**Background**

Drinking-water tanks gather sediment on their floors. Draining a tank to clean it wastes water and interrupts supply, and sending in divers is slow and costly. Cleaning contractors need an underwater tank cleaning crawler: a small tethered vehicle, steered by video from the surface, that sucks loose sediment off the floor while the tank stays full. A separate project covers the surface control case.

**Goals**

- Clear a strip at least 250 mm wide in each pass.
- Travel at 0.15 m/s while towing 30 m of hose and tether, whose drag is about 20 N.
- Cross weld laps and joints 8 mm high, with the nozzle staying close to the floor.
- Show the operator both the floor just ahead of the nozzle and the way ahead, in a dark tank.
- Let a failed drive be changed on site with hand tools.
- Let the nozzle be opened and brushed out.

**Constraints**

- Volume: 12 a year. This is professional equipment in the middle price range; reliability comes before the lowest cost.
- Environment: chlorinated fresh water to 10 m depth, IP68. Wetted materials must suit drinking water.
- Access: it must pass, held level, through a 600 mm square hatch.
- Mass: 15 kg at most in air.
- Power: 24 V from an isolated surface supply, and 90 W at most in normal running.
- Suction: an existing surface pump draws 125 L/min through a ribbed hose of 32 mm bore. The hose ends in a 1 1/4 inch cam-and-groove coupler, which the crawler must accept. The hose may trail level or rise straight up.
- Loads: three times the crawler's own weight on its recovery line, a 100 N sideways knock on the nozzle, and a 150 N fore-and-aft knock on the camera.

The designer's answer:

## What a full tank asks of a light vehicle

Water takes away much of the weight, and grip goes with it. I estimate 12 kg in air and 8 kg submerged. If the nozzle's wheels carry 13 N and the lifting sling's float 2 N, the tracks press with 78 − 13 − 2 = 63 N. At an assumed friction of 0.6 that gives 38 N of pull, against 20 N of drag. Grip therefore limits the pull, not motor torque, and a 1.3 kg steel ballast plate low in the frame is worth its mass.

At 10 m the water presses with only 0.1 MPa. Sealing matters more than wall strength.

| Choice | Taken | Alternative, and why it loses |
|---|---|---|
| Running gear | Two toothed belts, one motor each | Four wheels need four sealed motors or extra chains |
| Pick-up | Passive slot | A brush stirs silt into the water and needs another sealed drive |
| Drive position | One at the front, one at the rear | End to end, two 193 mm drives make the vehicle about 500 mm wide |
| Nozzle mounting | Floating on arms | Fixed to the frame, an 8 mm lap under the front axle lifts it 8 × 399/220 = 14.5 mm |
| Suction path | Two hoses over the tracks | One central hose fills the space that the cables need above the drives |

## Two drives that cannot share an axle

The side plates stand 200 mm apart and each drive housing is 193 mm long. The left drive therefore turns the front pulley and the right drive the rear one. A wider body would also need a wider nozzle to keep the belts on cleaned floor, and the same pump flow would then move more slowly through the slot.

The belts are T10, 40 mm wide with 62 teeth, on 18-tooth pulleys 220 mm apart. Each track is 285 mm long and 65 mm high. The housings are 54 mm round, with flats 44 mm apart. The flats raise their floor clearance from 5.6 to 10.6 mm.

## Keeping belt pull and grit out of the motors

Each belt is set to 100 N a strand, so its pulley carries 200 N. An Oldham coupling leaves that load to two 6001 bearings. The bearing cap's nose reaches into the hollow pulley, which puts the belt's centre 19 mm beyond the outer bearing. With the bearings 32.5 mm apart, the outer one takes 200 × 51.5/32.5 = 317 N, against a static rating near 2.4 kN.

Two pressure-type lip seals run on a hard-chromed land, with food-grade grease between them and in the pulley's cup.

| Axis | Needs | Has |
|---|---|---|
| Track | 18.9 N × 28.6 mm = 0.54 N m before the belt slips | 3 N m rated, 4.5 N m at the current limit |
| Camera tilt | Under 0.2 N m of weight, taking 1 kg at 20 mm off axis, plus the seal's friction | 1 N m, from a self-locking worm gear |
| Nozzle float | 0.4 N m from the bent hoses (estimate) | 1.7 N m from weight and two springs (estimate) |

The track motors are generous. The surplus is there for silted bushes and a dirty belt.

## A nozzle that follows the floor

Two arms pivot behind the nozzle and swing 10° each way. Wheels 100 mm ahead of the pivot set the floor gap, nominally 5 mm and adjustable from about 3 to 10 mm. The estimated torques above leave (1.7 − 0.4)/0.1 = 13 N on the wheels.

The tube is raked 12° nose up, so its sole is a ramp with its front edge 11 mm above the floor. The slot is 290 × 6 mm, and 125 L/min enters it at 1.2 m/s. It reaches 145 mm from the middle and the belts reach 148 mm, so the tracks run almost wholly on cleaned floor. A rubber lip closes the gap behind. The end caps pull out for brushing.

## Getting the suction past the drives

Two 25 mm hoses rise from the nozzle, lie above the tracks and meet in a tee at the rear. Inlets 73 mm either side of the middle leave no part of the slot more than 73 mm from one. The tee swivels 50° each way from a 45° outlet, so the main hose can trail level or rise plumb.

## Seeing the nozzle and the wall

The camera's tilt axis stands 201 mm above the floor. Over the nozzle's front edge the camera first sees the floor about 40 mm ahead, 34° down, and the head tilts from 45° down to 10° up. A tolerance ring in the drive slips at 1.5 N m, which spares the gears when the head is knocked. Two head lamps and a floodlight light the scene.

## A dozen a year: no tooling

| Pieces | Material | Process and what it asks |
|---|---|---|
| Side plates | Aluminium 6061-T6, 6 mm | Laser-cut, then drilled; thick enough for M3 threads in the edges |
| Deck, rear plate, straps, ballast | Stainless 316 | Laser-cut; only the straps are bent |
| Drive housings, floodlight | Aluminium 6061-T6 | Turned; flats and ports milled |
| Junction box, camera box, yoke | Aluminium 6061-T6 | Milled; rounded inside corners |
| Shafts, axles, hubs | Stainless 316 | Turned; seal lands chromed |
| Nozzle tube and arms | Stainless 316 | Sawn or laser-cut, TIG-welded |
| Pulleys, idlers, rollers, wheels | Acetal | Turned; teeth milled |
| Windows | Acrylic | Turned and polished |
| Nozzle lip | EPDM | Laser-cut |

Gear motors, belts, bearings, seals, bushes, cable glands, camera, LEDs, hoses and the coupler are bought.

## One tether, five leads

The tether has 14 cores: four for the tracks, two each for tilt, lamps, 24 V and video, one for leak sensing and one spare. It enters a junction box on the deck, where one board shares them out to five 6 mm cables. A lanyard takes the tether's pull to the eye bolts. Every lead has enough slack for the box to rise 40 mm, so a spanner can reach the glands in its floor.

## Building it and changing a drive

1. Build and seal each drive as a closed unit.
2. Join the inner plates, hang the nozzle and fit the drives from below.
3. Add pulleys, rollers, idlers and belts, then the outer plates.
4. Fit deck, camera, floodlight and junction box, and vacuum-test the housings that have a test plug.
5. Fit the rear plate with its swivel, then the ballast plate and hoses.

To change a drive, take off the ballast plate, the outer plate, the belt and the pulley, then undo four screws. The drive drops through an open slot and the frame stays joined. Its lead is then unplugged inside the rear cap.

## Check against the brief

| Target | Verdict |
|---|---|
| 250 mm strip | Met: 290 mm slot |
| 0.15 m/s | Met by calculation: 30 m of 1 mm² core loses 1.7 V, leaving about 56 rpm × 180 mm = 0.17 m/s |
| 20 N of drag | To be tested: 38 N depends on the friction of a silty floor |
| 8 mm laps | Not met by calculation at a slow crawl. The clearance suffices: 10 mm under the frame and 8.6 mm under the nozzle's front edge at its lowest setting, a thin margin. But at a square 8 mm edge the 26 mm gauge wheels need at least 13 N × 12/5 = 31 N of push, which with 20 N of drag exceeds the 38 N of pull. They must be larger or the nozzle's springs softer, and then be tested |
| View | Met for angle; lighting in cloudy water to be tested |
| Drive change, brushing out | Met: hand tools; pull-out end caps |
| 10 m, IP68 | To be tested: seals are rated at 5 bar, glands at 10 bar |
| Drinking water | To be tested: rubbers, plastics, belt, threadlocker, grease and bare aluminium need approval |
| 600 mm hatch | Size met: about 500 × 318 mm with the hose raised plumb. Level by calculation on a four-leg sling; a first lift has to confirm the balance, and a first dive that the sling's legs stay clear |
| 15 kg | Met: 12 kg estimated |
| 24 V, 90 W | Met: 77 + 4 + 6 + 1 = 88 W with both track motors at 3 N m, though the belts slip at 0.54 N m; more for short spells at the motors' current limit |
| Pump and coupler | Coupler met: standard cam-and-groove adapter. Flow to be tested: 125 L/min runs at 3.3 m/s through the two 20 mm bores of the hose ends, and the pressure loss has to be set against the pump's curve |
| Recovery at three times weight | To be tested: the 3 mm rear plate bends around the eyes. Its stress under 353 N × 20 mm = 7.1 N m at one eye has yet to be calculated; if it yields, it must be thicker |
| 100 N on the nozzle | Met by calculation, with the two arms sharing it: 50 N × 100 mm ÷ 49 mm³ = 102 MPa at an arm's wheel slot; 316 yields near 205 MPa |
| 150 N on the camera | To be tested: it puts 17 N m into the deck, whose 3 mm sheet and M3 screws need a strength sum before release |
| Middle price | Not costed: parts and work have to be priced first |

Some weak spots stay open. Only the junction box has a leak probe; whether the drives and the camera need their own is a question for the buyer. The hoses' stiffness, and with it the load on the nozzle's wheels, is an estimate, to be measured on a sample. There is no anode, and bare aluminium touches stainless steel in chlorinated water. The crawler must be dried after use, but that only slows corrosion: an anode or anodising must be chosen before the first batch.

## Hanging level in the hatch

On its rear eyes alone the crawler hangs steeply nose down. A second rope round the nozzle could hold it level, but if that rope slips, 12 kg swings down and can strike whoever guides it through the hatch. Each inner plate therefore runs on ahead of the deck as an ear with a 10 mm hole. A four-leg sling goes with the crawler and hooks into both ears and both rear eyes. The sling, its float and the recovery line aren't in the model yet. Nobody can hook it on at the bottom of a full tank, so it stays on during the work, with the recovery line on its ring. A float at the ring lifts 2 N and holds the legs up, clear of the camera and the tracks. The line is tied to the tether, slack enough below the tie not to drag the ring over, yet short enough to draw tight before the tether does. Whether the legs stay clear while it drives has to be tried in water. The crawler must never go through the hatch on the rear eyes or the tether alone.

I estimate the centre of mass 10 mm ahead of the tracks' middle. The ears' holes lie 144 mm ahead of it and the rear eyes 130 mm behind it, so front legs of 750 mm and rear legs of 725 mm meet straight above it. With the hook about 750 mm higher, an error of 20 mm in that estimate tilts the crawler 1.5°. The front legs pass 25 mm ahead of the camera head and then 130 mm above it. The left one passes only about 10 mm ahead of the floodlight's rim. Should one ear carry three times the weight, the 14 × 6 mm of plate beside its hole bears 353/84 = 4 MPa.

design.py (build123d, millimetres) builds the pieces and their assembly, and ends with product, the parts list, where each made piece names the folder of its shop programs. Its other words: bodies: what moves as one, the first standing still; joins: how the copies of a body hold; joints: a tree, each at 0 in the pose drawn; stops: copies that meet at the end of a range; couples: gears, screws, belts and cables; rolls: how it runs on the floor; springs: their two ends; cables: drawn only; order: each copy with the way it comes from, and how far; show: about six seconds of the product at work; slack: loose by nature, but captive; along: threaded on before the wire is fixed; bends: pressed aside as the other moves; yearly: how many are made in a year; spec: the ratings, loads, sizes and flows of such a product; drives: what moves each axis. Part 1 of 4:

FILE: design.py
"""Tethered crawler that sucks the sediment off the floor of a full drinking-water tank."""

import math
from dataclasses import dataclass
from functools import cache

from build123d import *


LEFT, RIGHT = -1, 1  # the sign of y; the nozzle leads toward -x
SIDES = (LEFT, RIGHT)
EAST, WEST, NORTH, SOUTH, UP, DOWN = (1, 0, 0), (-1, 0, 0), (0, 1, 0), (0, -1, 0), (0, 0, 1), (0, 0, -1)
FROM_BASE = (Align.CENTER, Align.CENTER, Align.MIN)

# ---- Standard sizes
COARSE = {3: 0.5, 4: 0.7, 5: 0.8, 6: 1, 10: 1.5}
CLEARANCE = {3: 3.4, 4: 4.5, 5: 5.5, 6: 6.6, 8: 9}
KEY = {3: 2.5, 4: 3, 5: 4, 6: 5}  # hexagon socket of ISO 4762
CORD, CORD_DEPTH, CORD_WIDTH = 2, 1.5, 2.7  # O-ring cord and its groove
THIN_CORD, THIN_CORD_DEPTH = 1.5, 1.1
PORT, PORT_THREAD, PORT_HEIGHT, PORT_HEX = 10, 8, 14, 15  # cable penetrator M10
BOX_PORT = 12  # cable penetrator M12 x 1.5, whose hole passes the lead's plug
TETHER_PORT, TETHER_PORT_HEIGHT, TETHER_PORT_HEX = 20, 18, 24  # cable penetrator M20 x 1.5
CHROME = 0.025  # hard chrome, plated to size and polished as on a piston rod; what carries it is ground under by as much
PLUG, PLUG_COLLAR, PLUG_GROOVE = 8, 14.5, (12.3, 1.15)  # test plug M8 x 1 with an O-ring under its collar
XH2, PH2, PH4 = (7.4, 5.8, 7, 9.8), (5.9, 4.5, 6, 8), (9.9, 4.5, 6, 8)  # JST sockets: length, width, height, and height with the plug
CABLE_D, TETHER_D, SLEEVE_D, WIRE_D = 6, 12, 15, 1

# ---- Tracks: T10 belts with a guide rib
PITCH, PULLEY_TEETH, BELT_TEETH, BELT_W = 10, 18, 62, 40
BELT_BACK, BELT_LAND, BELT_TOOTH = 4, 1, 2.5  # outside and inside the pitch line; tooth height
TOOTH_ROOT, TOOTH_TIP = 5.3, 3.5
RIB_W, RIB_H = 5.6, 4
PITCH_R = PULLEY_TEETH * PITCH / (2 * math.pi)
AXLE_X, AXLE_Z = (BELT_TEETH - PULLEY_TEETH) * PITCH / 4, PITCH_R + BELT_BACK
PULLEY_D, WHEEL_W, GUIDE_W, GUIDE_D = 55.4, 41.4, 6.4, 46
GAP_MOUTH, GAP_FLOOR, GAP_DEPTH, GAP_R = 6.8, 4.4, 3.2, 1.55  # round roots in the tooth gaps
ROLLER_D, ROLLER_X, ROLLER_GUIDE_D = 24, 42, 20
ROLLER_Z = BELT_BACK + BELT_LAND + BELT_TOOTH + ROLLER_D / 2
AXLE_D, BUSH_SEAT, JOURNAL_D, JOURNAL_SLOT = 9.85, 12, 8, 8.3  # the wet bushes have 0.15 of play for silt
SLACKEN, TAKE_UP = 7, 3  # the idler's travel each way; a belt is set to 100 N, at which 9 N bends its top run 5 mm

# ---- Frame
PLATE, SHEET, THIN = 6, 3, 2
INNER_Y, TRACK_GAP = 100, 44
TRACK_Y, OUTER_Y = INNER_Y + PLATE + TRACK_GAP / 2, INNER_Y + PLATE + TRACK_GAP
PLATE_X, PLATE_LOW, PLATE_TOP, NOSE_Z = 143, 10, 68, 26
WINDOW_L, WINDOW_H, WINDOW_Z = 134, 20, 40
EAR_X, EAR_R, EAR_HOLE = -154, 12, 10  # ahead of the deck, for the front legs of the lifting sling
OVERHANG = 3  # of deck, rear plate and straps beyond the side plates
DECK_FRONT, DECK_REAR, DECK_Z, DECK_Y = -132, -2, 90, INNER_Y + PLATE + OVERHANG
DECK_SCREW_X = (-118, -16)
MEMBER, MEMBER_X, MEMBER_Z = 12, 58, 21
BALLAST_L, BALLAST_T, BALLAST_SCREW_Y = 160, 5, 70
STRAP_X, STRAP_W, STRAP_H, STRAP_HOLE_Z, STRAP_HOLES = -75, 24, 17, 11, 12
REAR_FRONT, TONGUE_W, REAR_EDGE, WING_EDGE, WING_Y = 92, 22, 130, 144, 53
REAR_SCREW_X = (100, 124)
TONGUE_X = REAR_FRONT + TONGUE_W / 2
TIE_X, TIE_Z, TIE_TAB_W, TIE_TAB_TOP, TIE_HOLE = 20, 75, 16, 82, 6
EYE_X, EYE_Y = 120, 60  # a pair, so that it hangs square
EYE_THREAD, EYE_L, EYE_COLLAR, EYE_RING, EYE_WIRE, EYE_WASHER = 8, 15, (20, 6), 36, 8, (8.4, 24, 2)

# ---- Drive pods; z runs outward from the inner plate's inner face
POD_D, POD_SEAT, POD_SPIGOT, POD_BOLTS, CAP_BOLTS = 54, 38, 37.9, 46, 45
POD_H = 44  # across the flats, which leave 10.6 over the floor
POD_SCREW_ANGLES, CAP_SCREW_ANGLE = (-15, 45), 15  # above the level; they leave room for the slot that the pod drops out by
CAP_JOINT, CAP_END, CAP_NOSE, CAP_NOSE_D = -22, -31, 29.5, 33
PILOT_HOLE, PULLEY_CUP = CAP_NOSE_D + 0.3, CAP_NOSE_D + 1  # the cup is packed with food-grade grease, which keeps grit from the seals
BEARING_D, BEARING_W, BEARING_Z = 28, 8, (-27.5, 5)  # 6001; the outer one takes 1.6 times the belt's pull
SEAL_D, SEAL_W, SEAL_Z = 22, 7, 15
SHAFT_D, SHAFT_SLIP, SHAFT_COLLAR, SHAFT_TIP = 12, 11.97, 15, 45
SHAFT_LAND = SHAFT_SLIP - 2 * CHROME  # under the seals; with its chrome it lets the outer bearing slip over
RELIEF_D, RELIEF_W = 11.7, 1.1  # for the grinding wheel
KEY_W, KEY_L, KEY_Z, KEY_FLOOR, KEYWAY_TOP = 3, 12, 38, 3.2, 6.4  # DIN 6885
COUPLING_D, TONGUE, TONGUE_H, TONGUE_LEAD, FLOAT = 20, 5, 4, 0.5, 0.2
DISC_D, DISC_T, DISC_Z = POD_SEAT - 1.5, 10.3, -43  # the tube's bore centres the disc until the tongues have it
COUPLING_END, COUPLING_SCREW_Z = -60, -53.5
MOTOR_Z, BULKHEAD, MOTOR_BORE, MOTOR_BOSS, MOTOR_BOLTS, MOTOR_SHAFT = -67.5, 4, 36.5, 22, 28, 8
GEARBOX_L, MOTOR_L, TERMINAL_X = 39.5, 57, 11.8
TUBE_END, REAR_SPIGOT, POD_END, REAR_ROOM, REAR_WALL = -173, 8, -193, 30, 5
POD_FLAT, POD_PORT_Z = 24.5, -182.5  # the penetrator's corners clear the joint at any angle
SPANNER_FLAT_L = 10  # the rear cap's flats run on along the tube, for the penetrator's spanner
HUB_SEAT, HUB_D, HUB_FLANGE, HUB_FLANGE_T, HUB_BOLTS = 10, 20, 38, 4, 29
HUB_START, HUB_END, PULLEY_Z = CAP_NOSE + 1.5, SHAFT_TIP + 0.5, TRACK_Y - INNER_Y  # the hub stands proud, so its screw clamps it to the shaft's shoulder
HUB_WASHER_D, HUB_WASHER_T = 16, 3.5  # stiff enough for the screw's 2.2 kN, at 1.8 N m

# ---- Nozzle
NOZZLE_X, NOZZLE_W, NOZZLE_H, NOZZLE_L, NOZZLE_WALL, NOZZLE_R = -289, 35, 20, 312, 1.5, 3
RAKE = 12  # nose up: the sole is a ramp, which lifts the nozzle over steps of 11
FLOOR_GAP, SLOT_L, SLOT_W, SLOT_X = 5, 290, 6, 8
NOZZLE_Z = FLOOR_GAP + NOZZLE_R + (NOZZLE_W / 2 - NOZZLE_R) * math.sin(math.radians(RAKE)) + (NOZZLE_H / 2 - NOZZLE_R) * math.cos(math.radians(RAKE))
NOZZLE_PLUG_L, NOZZLE_PLUG_PLAY = 9, 0.3  # the end caps pull out, so that the tube can be brushed
SPIGOT_Y, SPIGOT_H, SPIGOT_HOLE = 73, 21, 23
BARB_D, BARB_ROOT, BARB_BORE = 26, 24.6, 20
PIVOT_X, PIVOT_Z, PIVOT_BOSS, FLOAT_ANGLE, LUG_X, LUG_TOP = -146, 20, 8.5, 10, -176, 29.5
STOP_ARM, STOP_SHOULDER, STOP_L, STOP_PLAY = 20, 6, 8, 0.25  # a shoulder screw in a curved slot
ARM_Y, NOZZLE_ARM_T, NOZZLE_ARM_H = INNER_Y - 1.4, 5, 11  # ARM_Y: the arm's outer face
GUSSET = (16, 20)  # along the arm and along the tube
AXLE_SLEEVE_D, AXLE_SLEEVE_L, PIVOT_SLEEVE_L, SLEEVE_BORE = 7.85, 10, 20, 8
# A torsion spring on each pivot holds the nozzle down with 0.5 N m. With its weight under water that makes 1.7 N m, against 0.4 of the bent hoses
SPRING_WIRE, SPRING_D, SPRING_TURNS, SPRING_PITCH, SPRING_PRELOAD = 1.8, 11, 5, 1.9, 65
SPRING_START, SPRING_RISE, SPRING_REACH, SPRING_BEND = 8, 25, 44, 4  # from the plate to the coil; from the pivot to the hooks on plate and arm; their radius
GAUGE_X, GAUGE_D, GAUGE_W, GAUGE_SLOT = -246, 26, 9.6, (9.4, 14.5)
LIP_L, LIP_T, LIP_SCREW_PITCH, STRIP_H, LIP_BAR_T = 306, 1, 65, 6, 4
LIP_DROP, LIP_RISE, LIP_SLOT = 13, 9, (-2, 5)  # from its screws; it hangs 10 free, and follows floor gaps of 3 to 10
STOP_HEAD = 5.5

# ---- Hoses and swivel
HOSE_BORE, HOSE_D, HOSE_Y, RIB_PITCH = 25, 31, 134, 6
HOSE_WALL = 0.75  # radially; 0.6 across its folds, which keeps its bending stiffness near 0.01 N m2
HOSE_RADII = (40, 180, 1000, 50)  # of its centre line, from the front; the hose is sold for 23 on the inside
TEE_X, TEE_Z, TEE_D, TEE_L, TEE_FLAT, TEE_THREAD = 160, 87, 56, 71, 18, 32
TEE_BORE, TEE_BORE_L, TEE_BUSH, TEE_BUSH_L, TEE_RING = 25, 18.5, 28, 11.5, 34  # for flanged bushes with the sizes of ISO 3547
TEE_BUSH_FLANGE = (TEE_BUSH - TEE_BORE) / 2
OUTLET_ANGLE, SWIVEL_ANGLE = 45, 50  # the hose may trail level or rise plumb
CHEEK_Y, CHEEK_T, CHEEK_R, CHEEK_FOOT, CHEEK_SCREW_X = TEE_L / 2 + TEE_BUSH_FLANGE + 0.2, 10, 23, 10, (104, 122)
SWIVEL_STOP, SWIVEL_STOP_HEAD, SWIVEL_NOTCH_DEPTH = 22.5, 8.5, 4.5  # a screw's head in a notch at each end of the tee
TAIL_THREAD, TAIL_HEX, TAIL_COLLAR, TAIL_L, TAIL_SPIGOT, TAIL_RING_Z = 30, 34, 6, 36, 29.5, -27
ADAPTER_D, ADAPTER_L, ADAPTER_BORE, ADAPTER_THREAD_L, ADAPTER_FLATS = 45.5, 40, 26, 8, 41  # cam-and-groove 1 1/4 inch
CAM_Z, CAM_GROOVE, CAM_GROOVE_R = 22.5, 35.3, 11  # the groove of A-A-59326
COUPLER_D, COUPLER_START, COUPLER_END, MAIN_BORE, MAIN_D, MAIN_L = 59, 7, 56, 32, 39, 204
LEVER_Y, LEVER_W, CAM_R = 29.5, 8, 9.5

# ---- Junction box
BOX_X, BOX_L, BOX_W, BOX_H, BOX_LID, BOX_FLOOR = -70, 122, 38, 39, 6, 10
BOX_Y = DECK_Y - BOX_W / 2
BOX_ROOM, BOX_ROOM_R, SEAL_LAND = (100, 26), 6, 3
BOX_LID_SCREW = (56.5, 14)
FLOOR_PORTS = {"left": -19, "flood": 12, "camera": 43}  # a spanner goes between them
SIDE_PORTS = {"right": -43, "tilt": -2}  # toward the middle of the deck
SIDE_PORT_Z, TETHER_Z, BOX_PLUG = 17, 25, (-20, 28)
BOX_LIFT = 40  # all its leads let it rise so far, where its penetrators are tightened
BOX_FIXINGS, BOARD_POSTS, POST_H = ((2, -13.5), (56, -13.5), (56, 6)), (-30, -8, 32), 10
BOARD_X, BOARD_Y, BOARD_L, BOARD_W, BOARD_T, BOARD_R = 4, 2.5, 89, 20, 1.6, 5.5
LEAD_WAY_Y = -10.3  # the leads come up between board and wall, so the board lifts out past them
SOCKETS = {  # x and y of pin 1, and the distance from core to core
    "tether": (-14, 8, 2.5),
    "right": (-20.5, -3, 2.5),
    "tilt": (-1, -3, 2),
    "left": (7, -3, 2.5),
    "camera": (15, -3, 2),
    "flood": (39, -3, 4),
}

# ---- Camera head; z runs rearward along the line of sight
HEAD_X, TILT_Z, SIGHT_RISE, TILT_RANGE = -42, 201, 5, (-45, 10)
HEAD_W, HEAD_H, HEAD_FRONT, HEAD_BACK, HEAD_LID, HEAD_EDGE = 50, 48, -38, 30, 8, 1
HEAD_ROOM, HEAD_WALL, APERTURE, HEAD_PORT_Z = 31, 8, 17, 18
GLASS_D, GLASS_T, GLASS_RING, LID_RING = 28, 4, 20, 34
LID_SCREW, FRAME_SCREW, FRAME_SIZE, FRAME_HOLE = (19.5, 18.5), (17, 16), (44, 42), 22
CAMERA_POSTS, CAMERA_POST_L = 10.5, 40
NECK_D, TRUNNION_FLANGE, TRUNNION_L, TRUNNION_BOLTS, TRUNNION_PILOT, TRUNNION_SCREW_Z = 28, 4, 31.5, 20, 8, 27
TRUNNION_D, IDLE_TRUNNION_D, TILT_BUSH, TILT_SHAFT, TILT_FLAT = 11.95 - 2 * CHROME, 11.85, 14, 6, 2.5
TILT_HUB_D, TILT_HUB_L, SLIP_RING_D, SLIP_RING_L = 8, 10, 9, 9  # a tolerance ring round the hub slips when the head is knocked
NOTCH_DEPTH, NOTCH_REACH = 9.5, 22  # in the idle arm, for the tilt stop
YOKE_Y, ARM_T, FOOT_W, FOOT_H, FOOT_SCREW_X, FOOT_SCREW_Y = 48, 9, 36, 15, 7, 30
DOWEL_D, DOWEL_L, DOWEL_X, DOWEL_SLIP_D = 3, 12, 14.5, 3.03  # pressed into the foot and free in the arms, whose bushes they line up
NECK_L = YOKE_Y - HEAD_W / 2 - TRUNNION_FLANGE - 1.2
ARM_DROP = TILT_Z - DECK_Z
COVER_W, COVER_FLANGE, COVER_H, COVER_WALL, COVER_EDGE = 58, 4, 32, 3, 3
COVER_TOP, COVER_STEP, COVER_CAN, COVER_END = 16, -33, -66, -79  # ends of the rooms for gearbox, motor and leads
COVER_ROOM_W, COVER_CAN_W, COVER_ROOM_R, COVER_LOW_H = 34, 28, 6, 23
COVER_SCREW_X, COVER_SCREW_Y = 25, (2, -33, -68)
TILT_PORT_Y, TILT_PLUG_Y, CARRIER_SCREW_X = -74, -48, 9
TAG_END, TAG_Y, TILT_END_BOARD = -70.5, 8.05, -65
WORM_HOLES = [(x, y) for x in (-9, 9) for y in (8, -25)]
LAMP_W, LAMP_H, LAMP_L, LAMP_FRONT, LAMP_EDGE = 22, 24, 26, -41, 2.5
LAMP_RISE = (HEAD_H - LAMP_H) / 2
LAMP_THREAD, LAMP_ROOM, LAMP_FLOOR, LAMP_WIRE_Z, LAMP_SCREW_Y, LAMP_WAY = 18, 11, 13.5, 20, 7, 4
LAMP_SCREW_SINK, LAMP_GLASS_T, LAMP_BEZEL_L, LAMP_PITCH = 7.5, 3, 5, 0.75
BEZEL_GAP = 0.2  # under a bezel's head, as it clamps its window on the seat
LAMP_SEAT = LAMP_BEZEL_L - BEZEL_GAP + LAMP_GLASS_T

# ---- Floodlight; z runs along the beam
FLOOD_X, FLOOD_Y, FLOOD_Z, FLOOD_DIP = -102, -80, 129, 25
FLOOD_R, FLOOD_BACK, FLOOD_FRONT, FLOOD_NOSE, FLOOD_FLAT = 26, -23, 22, 47, 24.5
FLOOD_THREAD, FLOOD_ROOM, FLOOD_FLOOR, FLOOD_BEZEL_L = 40, 27, -7, 8
FLOOD_SEAT = FLOOD_FRONT + BEZEL_GAP - FLOOD_BEZEL_L - GLASS_T
FLOOD_PORT_ANGLE, FLOOD_PORT_SEAT = 60, 24
BRACKET_W, BRACKET_SCREW_Y = 14, 7
CONNECTOR_AT, CONNECTOR_WAY, CONNECTOR_L = (-4, -67, 108), (52, 22, 10), 66
WRAP_L, SHORT_WRAP_L, WRAP_R = 54, 24, CABLE_D / 2 + 1.3
EDGE_RUN = (DECK_FRONT + 6, 20, DECK_Z + WRAP_R)  # where the right pod's cable joins the deck's front edge
EDGE_HOLE_X, EDGE_HOLE_Y = DECK_FRONT + 12, -13  # for its tie


# ---- Features that the pieces share
@dataclass(frozen=True)
class Hole:
    """Drilled d across from at, along a direction, to depth at full diameter."""

    at: tuple
    along: tuple
    d: float
    depth: float
    through: bool = True
    tap: float = 0
    pitch: float = 0
    tap_depth: float = 0
    sink: float = 0
    ream: bool = False


def clear(at, along, m, depth):
    return Hole(at, along, CLEARANCE[m], depth)


def sunk(at, along, m, depth):
    """For a countersunk screw ISO 10642."""
    return Hole(at, along, CLEARANCE[m], depth, sink=round(2.24 * m + 0.1, 1))


def tapped(at, along, m, depth, through=False, pitch=None):
    pitch = pitch or COARSE[m]
    return Hole(at, along, round(m - pitch, 1), depth if through else depth + 1.6 * pitch, through, m, pitch, depth)


def round_points(diameter, count, start=0):
    turns = [math.radians(start + 360 * k / count) for k in range(count)]
    return [(diameter / 2 * math.cos(t), diameter / 2 * math.sin(t)) for t in turns]


def corners(x, y):
    return [(i * x, j * y) for i in (-1, 1) for j in (-1, 1)]


def pairs(diameter, *angles):
    """Points on a circle at these angles above the level, on both sides."""
    return [(s * x, y) for angle in angles for x, y in round_points(diameter, 1, angle) for s in SIDES]


def half_section(outside, bore=()):
    """The section of a turned piece from its (diameter, z) rows, both in rising z."""
    inside = bore or [(0, outside[0][1]), (0, outside[-1][1])]
    with BuildSketch(Plane.XZ) as section:
        Polygon(*[(d / 2, z) for d, z in [*outside, *inside[::-1]]], align=None)
    return section.sketch


def drill(holes):
    for h in holes:
        rows = [(h.sink, 0), (h.d, (h.sink - h.d) / 2)] if h.sink else [(h.tap, 0), (h.tap, h.tap_depth)] if h.tap else [(h.d, 0)]
        if not (h.tap and h.through):
            rows += [(h.d, h.tap_depth)] * bool(h.tap) + [(h.d, h.depth)]
        point = 0 if h.through else 0.3 * h.d
        with BuildPart(mode=Mode.PRIVATE) as cutter:
            revolve(half_section(rows, [(0, 0), (0, h.depth + point)]), Axis.Z)
        with Locations(Plane(h.at, z_dir=h.along)):
            add(cutter.part, mode=Mode.SUBTRACT)


def groove(root, mouth, z, width):
    """A turned groove from z upward, between two diameters."""
    revolve(half_section([(max(root, mouth), z), (max(root, mouth), z + width)], [(min(root, mouth), z), (min(root, mouth), z + width)]), Axis.Z, mode=Mode.SUBTRACT)


def bend(before, here, after, r):
    """Start, middle and end of the arc that rounds a corner."""
    here = Vector(here)
    back, on = (Vector(before) - here).normalized(), (Vector(after) - here).normalized()
    half = math.radians(back.get_angle(on)) / 2
    return here + back * (r / math.tan(half)), here + (back + on).normalized() * (r / math.sin(half) - r), here + on * (r / math.tan(half))


def join_up(start, arcs):
    for arc in arcs:
        if (arc[0] - start).length > 1e-6:
            Line(start, arc[0])
        if (arc[2] - arc[0]).length > 1e-6:
            ThreePointArc(*arc)
        start = arc[2]


def outline(points, z=0):
    """A flat face through (x, y, corner radius) points, at height z."""
    arcs = [bend(points[k - 1][:2], (x, y), points[(k + 1) % len(points)][:2], r) for k, (x, y, r) in enumerate(points)]
    with BuildSketch(Plane.XY.offset(z)) as face:
        with BuildLine():
            join_up(arcs[-1][2], arcs)
        make_face()
    return face.sketch


def oblong(w, h, r, x=0, y=0):
    return [(x - w / 2, y - h / 2, r), (x + w / 2, y - h / 2, r), (x + w / 2, y + h / 2, r), (x - w / 2, y + h / 2, r)]


def mirrored(half):
    """A whole outline from the points of its +x half, bottom to top."""
    return [*half, *[(-x, y, r) for x, y, r in half[::-1]]]


def bevelled(w, h, edge):
    return mirrored([(w / 2 - edge, -h / 2, 0), (w / 2, edge - h / 2, 0), (w / 2, h / 2 - edge, 0), (w / 2 - edge, h / 2, 0)])


def barrel(d, z0, z1, edge=0.5):
    """Rows of a cylinder with both edges broken."""
    return [(d - 2 * edge, z0), (d, z0 + edge), (d, z1 - edge), (d - 2 * edge, z1)]


def passage(d, z0, z1, edge=0.4):
    """Rows of a bore with a lead-in at both ends."""
    return [(d + 2 * edge, z0), (d, z0 + edge), (d, z1 - edge), (d + 2 * edge, z1)]


def seal_track(w, h, r, z, y=0):
    """The groove of a face O-ring about a rounded rectangle."""
    return outline(oblong(w + CORD_WIDTH, h + CORD_WIDTH, r + CORD_WIDTH / 2, 0, y), z) - outline(oblong(w - CORD_WIDTH, h - CORD_WIDTH, r - CORD_WIDTH / 2, 0, y), z)


# ---- Frame. Side plates lie flat: x as on the robot, y is the height
POD_SCREWS, CAP_SCREWS = pairs(POD_BOLTS, *POD_SCREW_ANGLES), pairs(CAP_BOLTS, CAP_SCREW_ANGLE)


def plate_faces(side):
    """z of the face toward the outside, z of the other, and the way from the first to the second."""
    return (PLATE, 0, DOWN) if side == LEFT else (0, PLATE, UP)


def side_plate_blank(side, inner):
    top = DECK_Z - SHEET
    boat = [(-PLATE_X, NOSE_Z, 4), (-75, PLATE_LOW, 30), (100, PLATE_LOW, 30), (PLATE_X, NOSE_Z, 4), (PLATE_X, PLATE_TOP, 12), (-PLATE_X, PLATE_TOP, 12)]
    tab = [(TIE_X + TIE_TAB_W / 2, PLATE_TOP, 2), (TIE_X + TIE_TAB_W / 2, TIE_TAB_TOP, 4), (TIE_X - TIE_TAB_W / 2, TIE_TAB_TOP, 4), (TIE_X - TIE_TAB_W / 2, PLATE_TOP, 2)]
    wall = [(LUG_X, PLATE_LOW, 6), (PLATE_X - 10, PLATE_LOW, 4), (PLATE_X, PLATE_LOW + 10, 4), (PLATE_X, PLATE_TOP, 8), *tab, (DECK_REAR, PLATE_TOP, 2), (DECK_REAR, top, 1), (EAR_X - EAR_R, top, EAR_R), (EAR_X - EAR_R, top - 2 * EAR_R, 8), (-PLATE_X, PLATE_TOP - 12, 4), (-PLATE_X, LUG_TOP, 0.5), (LUG_X, LUG_TOP, 6)]
    with BuildSketch() as blank:
        add(outline(wall if inner else boat))
        with Locations((0, WINDOW_Z)):
            RectangleRounded(WINDOW_L, WINDOW_H, 6, mode=Mode.SUBTRACT)
        with Locations((-side * (AXLE_X + (TAKE_UP - SLACKEN) / 2), AXLE_Z)):
            SlotCenterToCenter(SLACKEN + TAKE_UP, JOURNAL_SLOT, mode=Mode.SUBTRACT)
        if inner:
            with Locations((side * AXLE_X, 0)):
                SlotCenterToCenter(2 * AXLE_Z, PILOT_HOLE, rotation=90, mode=Mode.SUBTRACT)  # the pod goes in from below
            swing = FLOAT_ANGLE - math.degrees(STOP_PLAY / STOP_ARM)
            with Locations((PIVOT_X, PIVOT_Z)):
                SlotArc(Edge.make_circle(STOP_ARM, start_angle=180 - swing, end_angle=180 + swing), STOP_SHOULDER + 2 * STOP_PLAY, mode=Mode.SUBTRACT)  # limits the nozzle's float
            with Locations((EAR_X, top - EAR_R)):
                Circle(EAR_HOLE / 2, mode=Mode.SUBTRACT)
            with Locations((TIE_X, TIE_Z)):
                Circle(TIE_HOLE / 2, mode=Mode.SUBTRACT)
    return blank.sketch


def side_plate_holes(side, inner):
    out, back, inward = plate_faces(side)
    outward = (0, 0, -inward[2])
    holes = [clear((-side * PLATE_X, AXLE_Z, PLATE / 2), (side, 0, 0), 3, PLATE_X - AXLE_X - TAKE_UP)]  # jack screw
    if not inner:
        holes += [sunk((x, ROLLER_Z, out), inward, 5, PLATE) for x in (-ROLLER_X, ROLLER_X)]
        return holes + [tapped((x, PLATE_TOP, PLATE / 2), SOUTH, 3, 9) for x in (STRAP_X, TONGUE_X)]
    holes += [sunk((x, ROLLER_Z, back), outward, 5, PLATE) for x in (-ROLLER_X, ROLLER_X)]
    holes += [sunk((x, MEMBER_Z, out), inward, 5, PLATE) for x in (-MEMBER_X, MEMBER_X)]
    holes += [sunk((side * AXLE_X + x, AXLE_Z + y, out), inward, 4, PLATE) for x, y in POD_SCREWS]
    holes += [sunk((PIVOT_X, PIVOT_Z, out), inward, 5, PLATE)]
    holes += [tapped((STRAP_X + k * STRAP_HOLES / 2, PLATE_TOP + STRAP_HOLE_Z, out), inward, 3, PLATE, True) for k in (-1, 1)]
    holes += [tapped((x, DECK_Z - SHEET, PLATE / 2), SOUTH, 3, 9) for x in DECK_SCREW_X]
    return holes + [tapped((x, PLATE_TOP, PLATE / 2), SOUTH, 3, 9) for x in REAR_SCREW_X]


def side_plate(side, inner):
    with BuildPart() as plate:
        extrude(side_plate_blank(side, inner), PLATE, UP)
        drill(side_plate_holes(side, inner))
    return plate.part


def make_left_inner_plate():
    return side_plate(LEFT, True)


def make_right_inner_plate():
    return side_plate(RIGHT, True)


def make_left_outer_plate():
    return side_plate(LEFT, False)


def make_right_outer_plate():
    return side_plate(RIGHT, False)


MEMBER_HOLES = [h for s in SIDES for h in (tapped((0, s * INNER_Y, 0), (0, -s, 0), 5, 12), tapped((0, s * BALLAST_SCREW_Y, -MEMBER / 2), UP, 4, MEMBER, True))]


def make_cross_member():
    with BuildPart() as member:
        Box(MEMBER, 2 * INNER_Y, MEMBER)
        drill(MEMBER_HOLES)
    return member.part


BALLAST_HOLES = [sunk((x, y, 0), UP, 4, BALLAST_T) for x, y in corners(MEMBER_X, BALLAST_SCREW_Y)]


def ballast_blank():
    return outline(oblong(BALLAST_L, 2 * INNER_Y - 1, 6))


def make_ballast_plate():
    with BuildPart() as plate:
        extrude(ballast_blank(), BALLAST_T, UP)
        drill(BALLAST_HOLES)
    return plate.part


DECK_SCREWS = [(x, s * (INNER_Y + PLATE / 2)) for s in SIDES for x in DECK_SCREW_X]
BRACKET_SCREWS = [(FLOOD_X, FLOOD_Y + s * BRACKET_SCREW_Y) for s in SIDES]
DECK_HOLES = [sunk((x, y, SHEET), DOWN, 3, SHEET) for x, y in DECK_SCREWS] + [tapped((x, y, SHEET), DOWN, 3, SHEET, True) for x, y in BRACKET_SCREWS]


def deck_blank():
    first, last = min(FLOOR_PORTS.values()), max(FLOOR_PORTS.values())
    with BuildSketch() as blank:
        add(outline(oblong(DECK_REAR - DECK_FRONT, 2 * DECK_Y, 2, (DECK_FRONT + DECK_REAR) / 2)))
        with Locations((BOX_X + (first + last) / 2, BOX_Y)):
            SlotCenterToCenter(last - first, 18, mode=Mode.SUBTRACT)  # for the junction box's penetrators
        with Locations(*[(BOX_X + x, BOX_Y + y) for x, y in BOX_FIXINGS]):
            Circle(CLEARANCE[3] / 2, mode=Mode.SUBTRACT)
        with Locations((HEAD_X, -FOOT_SCREW_Y), (HEAD_X, FOOT_SCREW_Y)):
            Circle(CLEARANCE[5] / 2, mode=Mode.SUBTRACT)
        with Locations((EDGE_HOLE_X, EDGE_HOLE_Y)):
            Circle(TIE_HOLE / 2 - 0.5, mode=Mode.SUBTRACT)
    return blank.sketch


def make_deck():
    with BuildPart() as deck:
        extrude(deck_blank(), SHEET, UP)
        drill(DECK_HOLES)
    return deck.part


REAR_SCREWS = [(x, s * y) for s in SIDES for x, y in [*[(x, INNER_Y + PLATE / 2) for x in REAR_SCREW_X], (TONGUE_X, OUTER_Y + PLATE / 2)]]
CHEEK_SCREWS = [(x, s * (CHEEK_Y + CHEEK_T / 2)) for s in SIDES for x in CHEEK_SCREW_X]
EYES = [(EYE_X, EYE_Y), (EYE_X, -EYE_Y)]


def rear_plate_blank():
    tip = OUTER_Y + PLATE + OVERHANG
    half = [(REAR_EDGE, WING_Y - 4, 3), (WING_EDGE, WING_Y + 2, 3), (WING_EDGE, DECK_Y, 10), (REAR_FRONT + TONGUE_W, DECK_Y, 4), (REAR_FRONT + TONGUE_W, tip, 3), (REAR_FRONT, tip, 3)]
    with BuildSketch() as blank:
        add(outline([*half, *[(x, -y, r) for x, y, r in half[::-1]]]))
        for points, m in ((REAR_SCREWS, 3), (CHEEK_SCREWS, 4), (EYES, EYE_THREAD)):
            with Locations(*points):
                Circle(CLEARANCE[m] / 2, mode=Mode.SUBTRACT)
    return blank.sketch


def make_rear_plate():
    with BuildPart() as plate:
        extrude(rear_plate_blank(), SHEET, UP)
    return plate.part


STRAP_L, STRAP_HOLE_X = TRACK_GAP + PLATE + OVERHANG, TRACK_GAP + PLATE / 2


def make_track_strap():
    """Its heel is at the origin; it spans the track along x."""
    with BuildPart() as strap:
        section = outline([(0, 0, 2 * THIN), (STRAP_L, 0, 0), (STRAP_L, THIN, 0), (THIN, THIN, THIN), (THIN, STRAP_H, 0), (0, STRAP_H, 0)])
        extrude(Plane.XZ * section, STRAP_W / 2, both=True)
        drill([clear((STRAP_HOLE_X, 0, 0), UP, 3, THIN), *[clear((0, s * STRAP_HOLES / 2, STRAP_HOLE_Z), EAST, 3, THIN) for s in SIDES]])
    return strap.part


# ---- Drive pods
BEARING_STOP = BEARING_Z[1] + BEARING_W
CAP_OUTSIDE = [(POD_SPIGOT - 1.2, CAP_END), (POD_SPIGOT, CAP_END + 1.6), (POD_SPIGOT, CAP_JOINT), *barrel(POD_D, CAP_JOINT, 0), (CAP_NOSE_D, 0), (CAP_NOSE_D, CAP_NOSE - 1), (CAP_NOSE_D - 2, CAP_NOSE)]
CAP_BORE = [(BEARING_D + 1, CAP_END), (BEARING_D, CAP_END + 0.8), (BEARING_D, BEARING_STOP), (SEAL_D - 2, BEARING_STOP), (SEAL_D - 2, SEAL_Z), (SEAL_D, SEAL_Z), (SEAL_D, CAP_NOSE - 1), (SEAL_D + 0.8, CAP_NOSE)]
POD_RING_ROOT, CAP_RING_Z = POD_SEAT - 2 * CORD_DEPTH, CAP_JOINT - 2 - CORD_WIDTH
BORE_CLIP_D, BORE_CLIP_W = 29.4, 1.3  # DIN 472
CAP_HOLES = [*[sunk((x, y, 0), DOWN, 3, -CAP_JOINT) for x, y in CAP_SCREWS], *[clear((x, y, 0), DOWN, 4, -CAP_JOINT) for x, y in POD_SCREWS]]


def pod_flats(width=POD_D + 1):
    Box(width, POD_H, -2 * POD_END, mode=Mode.INTERSECT)


def make_bearing_cap():
    """Its nose carries the outer bearing and the seals into the pulley."""
    with BuildPart() as cap:
        revolve(half_section(CAP_OUTSIDE, CAP_BORE), Axis.Z)
        groove(POD_RING_ROOT, POD_SEAT, CAP_RING_Z, CORD_WIDTH)
        groove(BORE_CLIP_D, BEARING_D - 1, BEARING_Z[0] - BORE_CLIP_W, BORE_CLIP_W)
        pod_flats()
        drill(CAP_HOLES)
    return cap.part


TUBE_OUTSIDE = barrel(POD_D, TUBE_END, CAP_JOINT)
TUBE_SEAT_END = TUBE_END + REAR_SPIGOT + 0.5
TUBE_BORE = [(POD_SEAT + 1, TUBE_END), (POD_SEAT, TUBE_END + 1.4), (POD_SEAT, TUBE_SEAT_END), (MOTOR_BORE, TUBE_SEAT_END), (MOTOR_BORE, MOTOR_Z), (MOTOR_BOSS + 0.1, MOTOR_Z), (MOTOR_BOSS + 0.1, MOTOR_Z + BULKHEAD), (POD_SEAT, MOTOR_Z + BULKHEAD), (POD_SEAT, CAP_JOINT - 1.4), (POD_SEAT + 1, CAP_JOINT)]
REAR_CAP_SCREWS = round_points(POD_BOLTS, 4, 45)
TUBE_HOLES = [tapped((x, y, CAP_JOINT), DOWN, 4, 14) for x, y in POD_SCREWS] + [tapped((x, y, CAP_JOINT), DOWN, 3, 9.5) for x, y in CAP_SCREWS]
TUBE_HOLES += [tapped((x, y, TUBE_END), UP, 4, 12) for x, y in REAR_CAP_SCREWS]
TUBE_HOLES += [clear((x, y, MOTOR_Z + BULKHEAD), DOWN, 3, BULKHEAD) for x, y in round_points(MOTOR_BOLTS, 4, 45)]


def make_pod_tube():
    with BuildPart() as tube:
        revolve(half_section(TUBE_OUTSIDE, TUBE_BORE), Axis.Z)
        pod_flats()
        with BuildSketch(Plane.XY.offset(TUBE_END)):
            Rectangle(POD_D + 1, POD_H)
            Rectangle(2 * POD_FLAT, POD_H, mode=Mode.SUBTRACT)
        extrude(amount=SPANNER_FLAT_L, dir=UP, mode=Mode.SUBTRACT)
        drill(TUBE_HOLES)
    return tube.part


REAR_TIP, REAR_RING_Z = TUBE_END + REAR_SPIGOT, TUBE_END + 2
REAR_OUTSIDE = [*barrel(POD_D, POD_END, TUBE_END), (POD_SPIGOT, TUBE_END), (POD_SPIGOT, REAR_TIP - 1.6), (POD_SPIGOT - 1.2, REAR_TIP)]
REAR_BORE = [(0, POD_END), (0, POD_END + REAR_WALL), (REAR_ROOM, POD_END + REAR_WALL), (REAR_ROOM, REAR_TIP)]
REAR_PORT, REAR_PLUG = tapped((POD_FLAT, 0, POD_PORT_Z), WEST, PORT, 11, True), tapped((-POD_FLAT, 0, POD_PORT_Z), EAST, PLUG, 11, True, 1)
REAR_HOLES = [clear((x, y, POD_END), UP, 4, TUBE_END - POD_END) for x, y in REAR_CAP_SCREWS]


def make_rear_cap():
    with BuildPart() as cap:
        revolve(half_section(REAR_OUTSIDE, REAR_BORE), Axis.Z)
        groove(POD_RING_ROOT, POD_SEAT, REAR_RING_Z, CORD_WIDTH)
        pod_flats(2 * POD_FLAT)  # with seats for the penetrator and the test plug
        drill([REAR_PORT, REAR_PLUG, *REAR_HOLES])
    return cap.part


SHAFT_FACE = DISC_Z + DISC_T + FLOAT
SHAFT_END, SHAFT_SEAT, SHAFT_KEYED = SHAFT_FACE - TONGUE_H, SHAFT_D + 0.01, HUB_SEAT - 0.02  # k5 in the bearings, h7 in the hub
COLLAR_Z = (BEARING_Z[0] + BEARING_W, BEARING_Z[1])
SHAFT_OUTSIDE = [
    (SHAFT_SLIP - 1, SHAFT_END), (SHAFT_SLIP, SHAFT_END + 0.5), (SHAFT_SLIP, BEARING_Z[0] - 1), (SHAFT_SEAT, BEARING_Z[0]), (SHAFT_SEAT, COLLAR_Z[0]), *barrel(SHAFT_COLLAR, *COLLAR_Z, 0.2),
    (SHAFT_SEAT, COLLAR_Z[1]), (SHAFT_SEAT, BEARING_STOP), (SHAFT_LAND, BEARING_STOP + 1), (SHAFT_LAND, HUB_START - 0.8), (SHAFT_LAND - 0.4, HUB_START),
    (SHAFT_KEYED, HUB_START), (SHAFT_KEYED, SHAFT_TIP - 0.5), (SHAFT_KEYED - 1, SHAFT_TIP),
]
SHAFT_RELIEFS = (COLLAR_Z[0] - RELIEF_W, COLLAR_Z[1])
SHAFT_TAP = tapped((0, 0, SHAFT_TIP), DOWN, 4, 17.5)
SHAFT_COUNTERBORE = Hole(SHAFT_TAP.at, DOWN, 4.2, 8, False)  # the hub's screw stretches here, and so keeps its preload


def cut_tongue(plane):
    """Leaves a coupling's tongue, with its lead-ins, standing on the x axis of an upright plane."""
    half = (TONGUE - 0.05) / 2
    with BuildSketch(plane, mode=Mode.PRIVATE) as waste:
        Rectangle(COUPLING_D + 1, TONGUE_H, align=(Align.CENTER, Align.MIN))
        add(outline(mirrored([(half, 0, 0), (half, TONGUE_H - TONGUE_LEAD, 0), (half - TONGUE_LEAD, TONGUE_H, 0)])), mode=Mode.SUBTRACT)
    extrude(waste.sketch, COUPLING_D, both=True, mode=Mode.SUBTRACT)


def make_output_shaft():
    """The seals' lips go over the hub's shoulder on a fitting sleeve, and run on hard chrome."""
    with BuildPart() as shaft:
        revolve(half_section(SHAFT_OUTSIDE), Axis.Z)
        for z in SHAFT_RELIEFS:
            groove(RELIEF_D, SHAFT_D + 1, z, RELIEF_W)
        cut_tongue(Plane((0, 0, SHAFT_FACE), NORTH, WEST))
        with BuildSketch(Plane((KEY_FLOOR, 0, KEY_Z), UP, EAST)):
            SlotOverall(KEY_L, KEY_W)
        extrude(amount=KEY_W, mode=Mode.SUBTRACT)
        drill([SHAFT_TAP, SHAFT_COUNTERBORE])
    return shaft.part


DISC_OUTSIDE = barrel(DISC_D, 0, DISC_T)


def make_coupling_disc():
    slot = outline(mirrored([(TONGUE / 2, -TONGUE_H, 0), (TONGUE / 2, -TONGUE_LEAD, 0), (TONGUE / 2 + TONGUE_LEAD, 0, 0)]))
    with BuildPart() as disc:
        revolve(half_section(DISC_OUTSIDE), Axis.Z)
        for plane in (Plane((0, 0, DISC_T), NORTH, EAST), Plane((0, 0, 0), EAST, NORTH)):
            extrude(plane * slot, DISC_D, both=True, mode=Mode.SUBTRACT)
    return disc.part


COUPLING_FACE = DISC_Z - FLOAT
COUPLING_OUTSIDE = barrel(COUPLING_D, COUPLING_END, COUPLING_FACE + TONGUE_H)
COUPLING_BORE = Hole((0, 0, COUPLING_END), UP, MOTOR_SHAFT, 13.5, False, ream=True)
COUPLING_TAP = tapped((COUPLING_D / 2, 0, COUPLING_SCREW_Z), WEST, 5, 7, True)


def make_coupling_hub():
    with BuildPart() as hub:
        revolve(half_section(COUPLING_OUTSIDE), Axis.Z)
        cut_tongue(Plane((0, 0, COUPLING_FACE), EAST, SOUTH))
        drill([COUPLING_BORE, COUPLING_TAP])
    return hub.part


# ---- Running gear
HUB_OUTSIDE = [(HUB_D - 1, HUB_START), (HUB_D - 0.05, HUB_START + 0.5), (HUB_D - 0.05, HUB_END - HUB_FLANGE_T), (HUB_FLANGE, HUB_END - HUB_FLANGE_T), (HUB_FLANGE, HUB_END - 0.5), (HUB_FLANGE - 1, HUB_END)]
HUB_BORE = [(HUB_SEAT + 0.4, HUB_START), (HUB_SEAT, HUB_START + 0.2), (HUB_SEAT, HUB_END)]
HUB_HOLES = [clear((x, y, HUB_END), DOWN, 4, HUB_FLANGE_T) for x, y in round_points(HUB_BOLTS, 3, 60)]


def make_pulley_hub():
    with BuildPart() as hub:
        revolve(half_section(HUB_OUTSIDE, HUB_BORE), Axis.Z)
        with Locations((KEYWAY_TOP / 2, 0, HUB_START)):
            Box(KEYWAY_TOP, KEY_W, HUB_END - HUB_START, align=FROM_BASE, mode=Mode.SUBTRACT)
        drill(HUB_HOLES)
    return hub.part


HUB_WASHER_OUTSIDE, HUB_WASHER_HOLE = barrel(HUB_WASHER_D, 0, HUB_WASHER_T, 0.3), sunk((0, 0, HUB_WASHER_T), DOWN, 4, HUB_WASHER_T)


def make_hub_washer():
    with BuildPart() as washer:
        revolve(half_section(HUB_WASHER_OUTSIDE), Axis.Z)
        drill([HUB_WASHER_HOLE])
    return washer.part


PULLEY_OUTSIDE = barrel(PULLEY_D, -WHEEL_W / 2, WHEEL_W / 2)
CUP_FLOOR, PULLEY_FLOOR = HUB_START - PULLEY_Z, HUB_END - HUB_FLANGE_T - PULLEY_Z
PULLEY_BORE = [(PULLEY_CUP + 1, -WHEEL_W / 2), (PULLEY_CUP, 0.5 - WHEEL_W / 2), (PULLEY_CUP, CUP_FLOOR), (HUB_D, CUP_FLOOR), (HUB_D, PULLEY_FLOOR - 0.6), (HUB_D + 1.2, PULLEY_FLOOR), (HUB_FLANGE + 1, PULLEY_FLOOR), (HUB_FLANGE + 1, WHEEL_W / 2)]
PULLEY_HOLES = [tapped((x, y, PULLEY_FLOOR), DOWN, 4, PULLEY_FLOOR - CUP_FLOOR, True) for x, y in round_points(HUB_BOLTS, 3, 60)]
WHEEL_BORE = passage(BUSH_SEAT, -WHEEL_W / 2, WHEEL_W / 2)


def tooth_gap():
    """The gap on +x, drawn on past the tips of the teeth."""
    floor, flare = PULLEY_D / 2 - GAP_DEPTH, (GAP_MOUTH - GAP_FLOOR) / 2 / GAP_DEPTH
    far, wide = floor + 2 * GAP_DEPTH, GAP_FLOOR / 2 + 2 * GAP_DEPTH * flare
    return [(floor, -GAP_FLOOR / 2, GAP_R), (far, -wide, 0), (far, wide, 0), (floor, GAP_FLOOR / 2, GAP_R)]


def toothed_wheel(bore, holes):
    with BuildPart() as wheel:
        revolve(half_section(PULLEY_OUTSIDE, bore), Axis.Z)
        groove(GUIDE_D, PULLEY_D + 1, -GUIDE_W / 2, GUIDE_W)
        with BuildSketch():
            with PolarLocations(0, PULLEY_TEETH):
                add(outline(tooth_gap()))
        extrude(amount=WHEEL_W / 2, both=True, mode=Mode.SUBTRACT)
        drill(holes)
    return wheel.part


def make_drive_pulley():
    return toothed_wheel(PULLEY_BORE, PULLEY_HOLES)


def make_idler():
    return toothed_wheel(WHEEL_BORE, [])


ROLLER_OUTSIDE = barrel(ROLLER_D, -WHEEL_W / 2, WHEEL_W / 2)


def make_road_roller():
    with BuildPart() as roller:
        revolve(half_section(ROLLER_OUTSIDE, WHEEL_BORE), Axis.Z)
        groove(ROLLER_GUIDE_D, ROLLER_D + 1, -GUIDE_W / 2, GUIDE_W)
    return roller.part


ROLLER_AXLE_OUTSIDE = barrel(AXLE_D, -TRACK_GAP / 2, TRACK_GAP / 2, 0.4)
ROLLER_AXLE_HOLES = [tapped((0, 0, s * TRACK_GAP / 2), (0, 0, -s), 5, 12) for s in SIDES]
TOMMY_HOLE = Hole((AXLE_D / 2, 0, 0), WEST, 4, AXLE_D)  # a bar in it holds the axle against its screw


def make_roller_axle():
    with BuildPart() as axle:
        revolve(half_section(ROLLER_AXLE_OUTSIDE), Axis.Z)
        drill([*ROLLER_AXLE_HOLES, TOMMY_HOLE])
    return axle.part


IDLER_SHOULDER, IDLER_TIP = TRACK_GAP / 2 - 0.1, TRACK_GAP / 2 + PLATE
IDLER_AXLE_OUTSIDE = [(JOURNAL_D - 0.6, -IDLER_TIP), (JOURNAL_D, 0.3 - IDLER_TIP), (JOURNAL_D, -IDLER_SHOULDER), *barrel(AXLE_D, -IDLER_SHOULDER, IDLER_SHOULDER, 0.3), (JOURNAL_D, IDLER_SHOULDER), (JOURNAL_D, IDLER_TIP - 0.3), (JOURNAL_D - 0.6, IDLER_TIP)]
IDLER_AXLE_HOLES = [tapped((JOURNAL_D / 2, 0, s * (TRACK_GAP + PLATE) / 2), WEST, 3, JOURNAL_D, True) for s in SIDES]


def make_idler_axle():
    with BuildPart() as axle:
        revolve(half_section(IDLER_AXLE_OUTSIDE), Axis.Z)
        drill(IDLER_AXLE_HOLES)
    return axle.part


def make_track_belt():
    def on_loop(s, rise):
        run, wrap = 2 * AXLE_X, math.pi * PITCH_R
        turn, s = (1, s) if s < run + wrap else (-1, s - run - wrap)
        angle = max(s - run, 0) / PITCH_R
        return turn * (min(s, run) - AXLE_X + (PITCH_R + rise) * math.sin(angle)), turn * (PITCH_R + rise) * math.cos(angle)

    tooth = [(-TOOTH_ROOT / 2, -BELT_LAND), (-TOOTH_TIP / 2, -BELT_LAND - BELT_TOOTH), (TOOTH_TIP / 2, -BELT_LAND - BELT_TOOTH), (TOOTH_ROOT / 2, -BELT_LAND)]
    with BuildPart() as belt:
        with BuildSketch():
            SlotCenterToCenter(2 * AXLE_X, 2 * AXLE_Z)
            Polygon(*[on_loop((k + 0.5) * PITCH + s, rise) for k in range(BELT_TEETH) for s, rise in tooth][::-1], align=None, mode=Mode.SUBTRACT)
        extrude(amount=BELT_W / 2, both=True)
        with BuildSketch():  # the guide rib, rectangular in section
            SlotCenterToCenter(2 * AXLE_X, 2 * PITCH_R)
            SlotCenterToCenter(2 * AXLE_X, 2 * (PITCH_R - BELT_LAND - RIB_H), mode=Mode.SUBTRACT)
        extrude(amount=RIB_W / 2, both=True)
    return belt.part


# ---- Nozzle
NOZZLE_TUBE_L = NOZZLE_L - 2 * NOZZLE_WALL
LIP_SCREW_Y = [k * LIP_SCREW_PITCH for k in range(-2, 3)]
NOZZLE_HOLES = [clear((-NOZZLE_W / 2, s * (NOZZLE_TUBE_L - NOZZLE_PLUG_L) / 2, 0), EAST, 3, NOZZLE_WALL) for s in SIDES]  # for the caps' screws


def raked(x, z):
    """The robot's x and z of a point in the tube's section."""
    turned_point = Vector(x, z).rotate(Axis.Z, -RAKE)
    return NOZZLE_X + turned_point.X, NOZZLE_Z + turned_point.Y


def make_nozzle_tube():
    with BuildPart() as tube:
        with BuildSketch(Plane.XZ):
            RectangleRounded(NOZZLE_W, NOZZLE_H, NOZZLE_R)
            RectangleRounded(NOZZLE_W - 2 * NOZZLE_WALL, NOZZLE_H - 2 * NOZZLE_WALL, NOZZLE_R - NOZZLE_WALL, mode=Mode.SUBTRACT)
        extrude(amount=NOZZLE_TUBE_L / 2, both=True)
        with BuildSketch():
            with Locations((SLOT_X, 0)):
                SlotOverall(SLOT_L, SLOT_W, rotation=90)
        extrude(amount=-NOZZLE_H, mode=Mode.SUBTRACT)
        with Locations((0, -SPIGOT_Y), (0, SPIGOT_Y)):
            Cylinder(SPIGOT_HOLE / 2, NOZZLE_H, align=FROM_BASE, mode=Mode.SUBTRACT)
        drill(NOZZLE_HOLES)
    return tube.part

NOZZLE_SECTION = oblong(NOZZLE_W, NOZZLE_H, NOZZLE_R)
NOZZLE_PLUG_W = NOZZLE_W - 2 * NOZZLE_WALL - NOZZLE_PLUG_PLAY
NOZZLE_PLUG = oblong(NOZZLE_PLUG_W, NOZZLE_H - 2 * NOZZLE_WALL - NOZZLE_PLUG_PLAY, NOZZLE_R - NOZZLE_WALL)
NOZZLE_CAP_TAP = tapped((-NOZZLE_PLUG_W / 2, 0, -NOZZLE_PLUG_L / 2), EAST, 3, 12)


def make_nozzle_cap():
    with BuildPart() as cap:
        extrude(outline(NOZZLE_PLUG), NOZZLE_PLUG_L, DOWN)
        chamfer(cap.edges().group_by(Axis.Z)[0], 0.5)
        extrude(outline(NOZZLE_SECTION), NOZZLE_WALL, UP)
        drill([NOZZLE_CAP_TAP])
    return cap.part


SPIGOT_OUTSIDE = [(SPIGOT_HOLE - 0.8, -NOZZLE_WALL), (SPIGOT_HOLE - 0.2, 0.3 - NOZZLE_WALL), (SPIGOT_HOLE - 0.2, 0), (BARB_D, 0), (BARB_D, SPIGOT_H - 3), (BARB_D - 2.2, SPIGOT_H)]
SPIGOT_BORE = [(BARB_BORE, -NOZZLE_WALL), (BARB_BORE, SPIGOT_H)]
SPIGOT_GROOVE = (6, 10)  # start and width


def make_nozzle_spigot():
    with BuildPart() as spigot:
        revolve(half_section(SPIGOT_OUTSIDE, SPIGOT_BORE), Axis.Z)
        groove(BARB_ROOT, BARB_D + 1, *SPIGOT_GROOVE)
    return spigot.part


ARM_BUSH, ARM_STOP = Hole((0, 0, NOZZLE_ARM_T), DOWN, 10, NOZZLE_ARM_T, ream=True), tapped((-STOP_ARM, 0, NOZZLE_ARM_T), DOWN, 5, NOZZLE_ARM_T, True)


def nozzle_arm_blank():
    """About the pivot; y is the height."""
    gauge, keel, b, h = GAUGE_X - PIVOT_X, GAUGE_SLOT[0] - 6 - PIVOT_Z, PIVOT_BOSS, NOZZLE_ARM_H / 2
    head, neck, back, under = -STOP_ARM - 8, -STOP_ARM - 20, NOZZLE_W / 2, STRIP_H / 2 + 0.5
    middle, top, root, knee = [(x - PIVOT_X, z - PIVOT_Z) for x, z in (raked(0, 0), raked(back - 1.5, NOZZLE_H / 2 - 1), raked(back - 1.5, under), raked(back + 10, under))]
    points = [(*root, 0), (*knee, 2), (gauge - 7, keel, 4), (gauge + 7, keel, 4), (gauge + 16, -h, 8), (neck, -h, 8), (head, -b, 6), (b, -b, b), (b, b, b), (head, b, 6), (neck, h, 8), (knee[0], h, 8), (*top, 0)]
    with BuildSketch() as blank:
        add(outline(points))
        with Locations(middle):
            RectangleRounded(NOZZLE_W, NOZZLE_H, NOZZLE_R, rotation=-RAKE, mode=Mode.SUBTRACT)  # coped to the tube, above the lip's bar
        with Locations((gauge, sum(GAUGE_SLOT) / 2 - PIVOT_Z)):
            SlotCenterToCenter(GAUGE_SLOT[1] - GAUGE_SLOT[0], 5.3, rotation=90, mode=Mode.SUBTRACT)  # sets the floor gap from 3 to 10
    return blank.sketch


def make_nozzle_arm():
    with BuildPart() as arm:
        extrude(nozzle_arm_blank(), NOZZLE_ARM_T, UP)
        drill([ARM_BUSH, ARM_STOP])
    return arm.part


def gusset_blank():
    """Its corner lies between tube and arm; x runs along the arm."""
    along, across = GUSSET
    return outline([(0, 0, 0), (along, 0, 0), (along, SHEET, 1), (SHEET, across, 1), (0, across, 0)])


def make_nozzle_gusset():
    with BuildPart() as gusset:
        extrude(gusset_blank(), SHEET, UP)
    return gusset.part


SLEEVE_HOLE, SLEEVE_EDGE = 5.2, 0.2


def clamped_sleeve(length):
    with BuildPart() as sleeve:
        revolve(half_section(barrel(AXLE_SLEEVE_D, 0, length, SLEEVE_EDGE), [(SLEEVE_HOLE, 0), (SLEEVE_HOLE, length)]), Axis.Z)
    return sleeve.part


def make_axle_sleeve():
    """Clamped by its screw; a gauge wheel turns on it."""
    return clamped_sleeve(AXLE_SLEEVE_L)


def make_pivot_sleeve():
    """Clamped by its screw; it carries an arm and its spring."""
    return clamped_sleeve(PIVOT_SLEEVE_L)


def spring_way():
    """The left spring about its pivot, y down and z inward from the plate: its coil's start angle and wrap, and the corners of both hooks."""
    plate, arm = Vector(-PLATE_X - PIVOT_X - SPRING_WIRE / 2, -SPRING_RISE), Vector(-SPRING_REACH, -(NOZZLE_ARM_H + SPRING_WIRE) / 2)
    start, end = (math.degrees(math.atan2(p.Y, p.X) + s * math.acos(SPRING_D / 2 / p.length)) for p, s in ((plate, 1), (arm, -1)))
    wrap = 360 * SPRING_TURNS + (end - start) % 360
    far = SPRING_START + SPRING_PITCH * wrap / 360
    return start, wrap, [Vector(p.X, p.Y, z) for p, z in ((plate, -PLATE), (plate, SPRING_START), (arm, far), (arm, -2))]


def make_left_nozzle_spring():
    """One hook lies on the plate's front edge, the other on top of the arm; the nozzle winds it tighter as it rises."""
    start, wrap, (plate_tip, plate_corner, arm_corner, arm_tip) = spring_way()
    halves = math.ceil(wrap / 180)
    step = wrap / halves
    rise = SPRING_PITCH * step / 360
    with BuildPart() as spring:
        with BuildLine() as wire:
            coil = [Helix(SPRING_PITCH, rise, SPRING_D / 2, (0, 0, SPRING_START + k * rise), mode=Mode.PRIVATE).rotate(Axis.Z, start + k * step) for k in range(halves)]
            join_up(plate_tip, [bend(plate_tip, plate_corner, coil[0] @ 0, SPRING_BEND), [coil[0] @ 0] * 3])
            add(coil)
            join_up(coil[-1] @ 1, [bend(coil[-1] @ 1, arm_corner, arm_tip, SPRING_BEND), [arm_tip] * 3])
        with BuildSketch(Plane(plate_tip)):
            Circle(SPRING_WIRE / 2)
        sweep(path=wire.wire(), clean=False)
    return spring.part


def make_right_nozzle_spring():
    return mirror(make_left_nozzle_spring(), Plane.XZ)


def lip_blank():
    """A strip along x with its row of screws on y = 0."""
    inner, outer, floor = ARM_Y - NOZZLE_ARM_T - GUSSET[1], INNER_Y, STRIP_H / 2 + LIP_SLOT[0]
    with BuildSketch() as blank:
        add(outline(oblong(LIP_L, LIP_DROP + LIP_RISE, 1, 0, (LIP_RISE - LIP_DROP) / 2)))
        with Locations(*[(x, sum(LIP_SLOT) / 2) for x in LIP_SCREW_Y]):
            SlotCenterToCenter(LIP_SLOT[1] - LIP_SLOT[0], CLEARANCE[3], rotation=90, mode=Mode.SUBTRACT)
        with Locations(*[(s * (inner + outer) / 2, floor + LIP_RISE) for s in SIDES]):
            RectangleRounded(outer - inner, 2 * LIP_RISE, 1.5, mode=Mode.SUBTRACT)  # for the arms and gussets
    return blank.sketch


def make_nozzle_lip():
    with BuildPart() as lip:
        extrude(lip_blank(), LIP_T, UP)
    return lip.part


STRIP_OUTLINE, STRIP_HOLES = oblong(LIP_L, STRIP_H, 1), [clear((x, 0, NOZZLE_WALL), DOWN, 3, NOZZLE_WALL) for x in LIP_SCREW_Y]


def make_lip_strip():
    with BuildPart() as strip:
        extrude(outline(STRIP_OUTLINE), NOZZLE_WALL, UP)
        drill(STRIP_HOLES)
    return strip.part


LIP_BAR_HOLES = [tapped((x, 0, LIP_BAR_T / 2), DOWN, 3, LIP_BAR_T, True) for x in LIP_SCREW_Y]


def make_lip_bar():
    """It lies on the tube's back and takes the lip's screws."""
    with BuildPart() as bar:
        Box(LIP_L, STRIP_H, LIP_BAR_T)
        drill(LIP_BAR_HOLES)
    return bar.part


GAUGE_OUTSIDE = barrel(GAUGE_D, 0, GAUGE_W, 1.5)
GAUGE_BORE = [(SLEEVE_BORE, 0), (SLEEVE_BORE, GAUGE_W)]


def make_gauge_wheel():
    with BuildPart() as wheel:
        revolve(half_section(GAUGE_OUTSIDE, GAUGE_BORE), Axis.Z)
    return wheel.part


# ---- Swivel
CHEEK_SOLE = PLATE_TOP + SHEET - TEE_Z
CHEEK_TOE = CHEEK_SCREW_X[0] - 8 - TEE_X
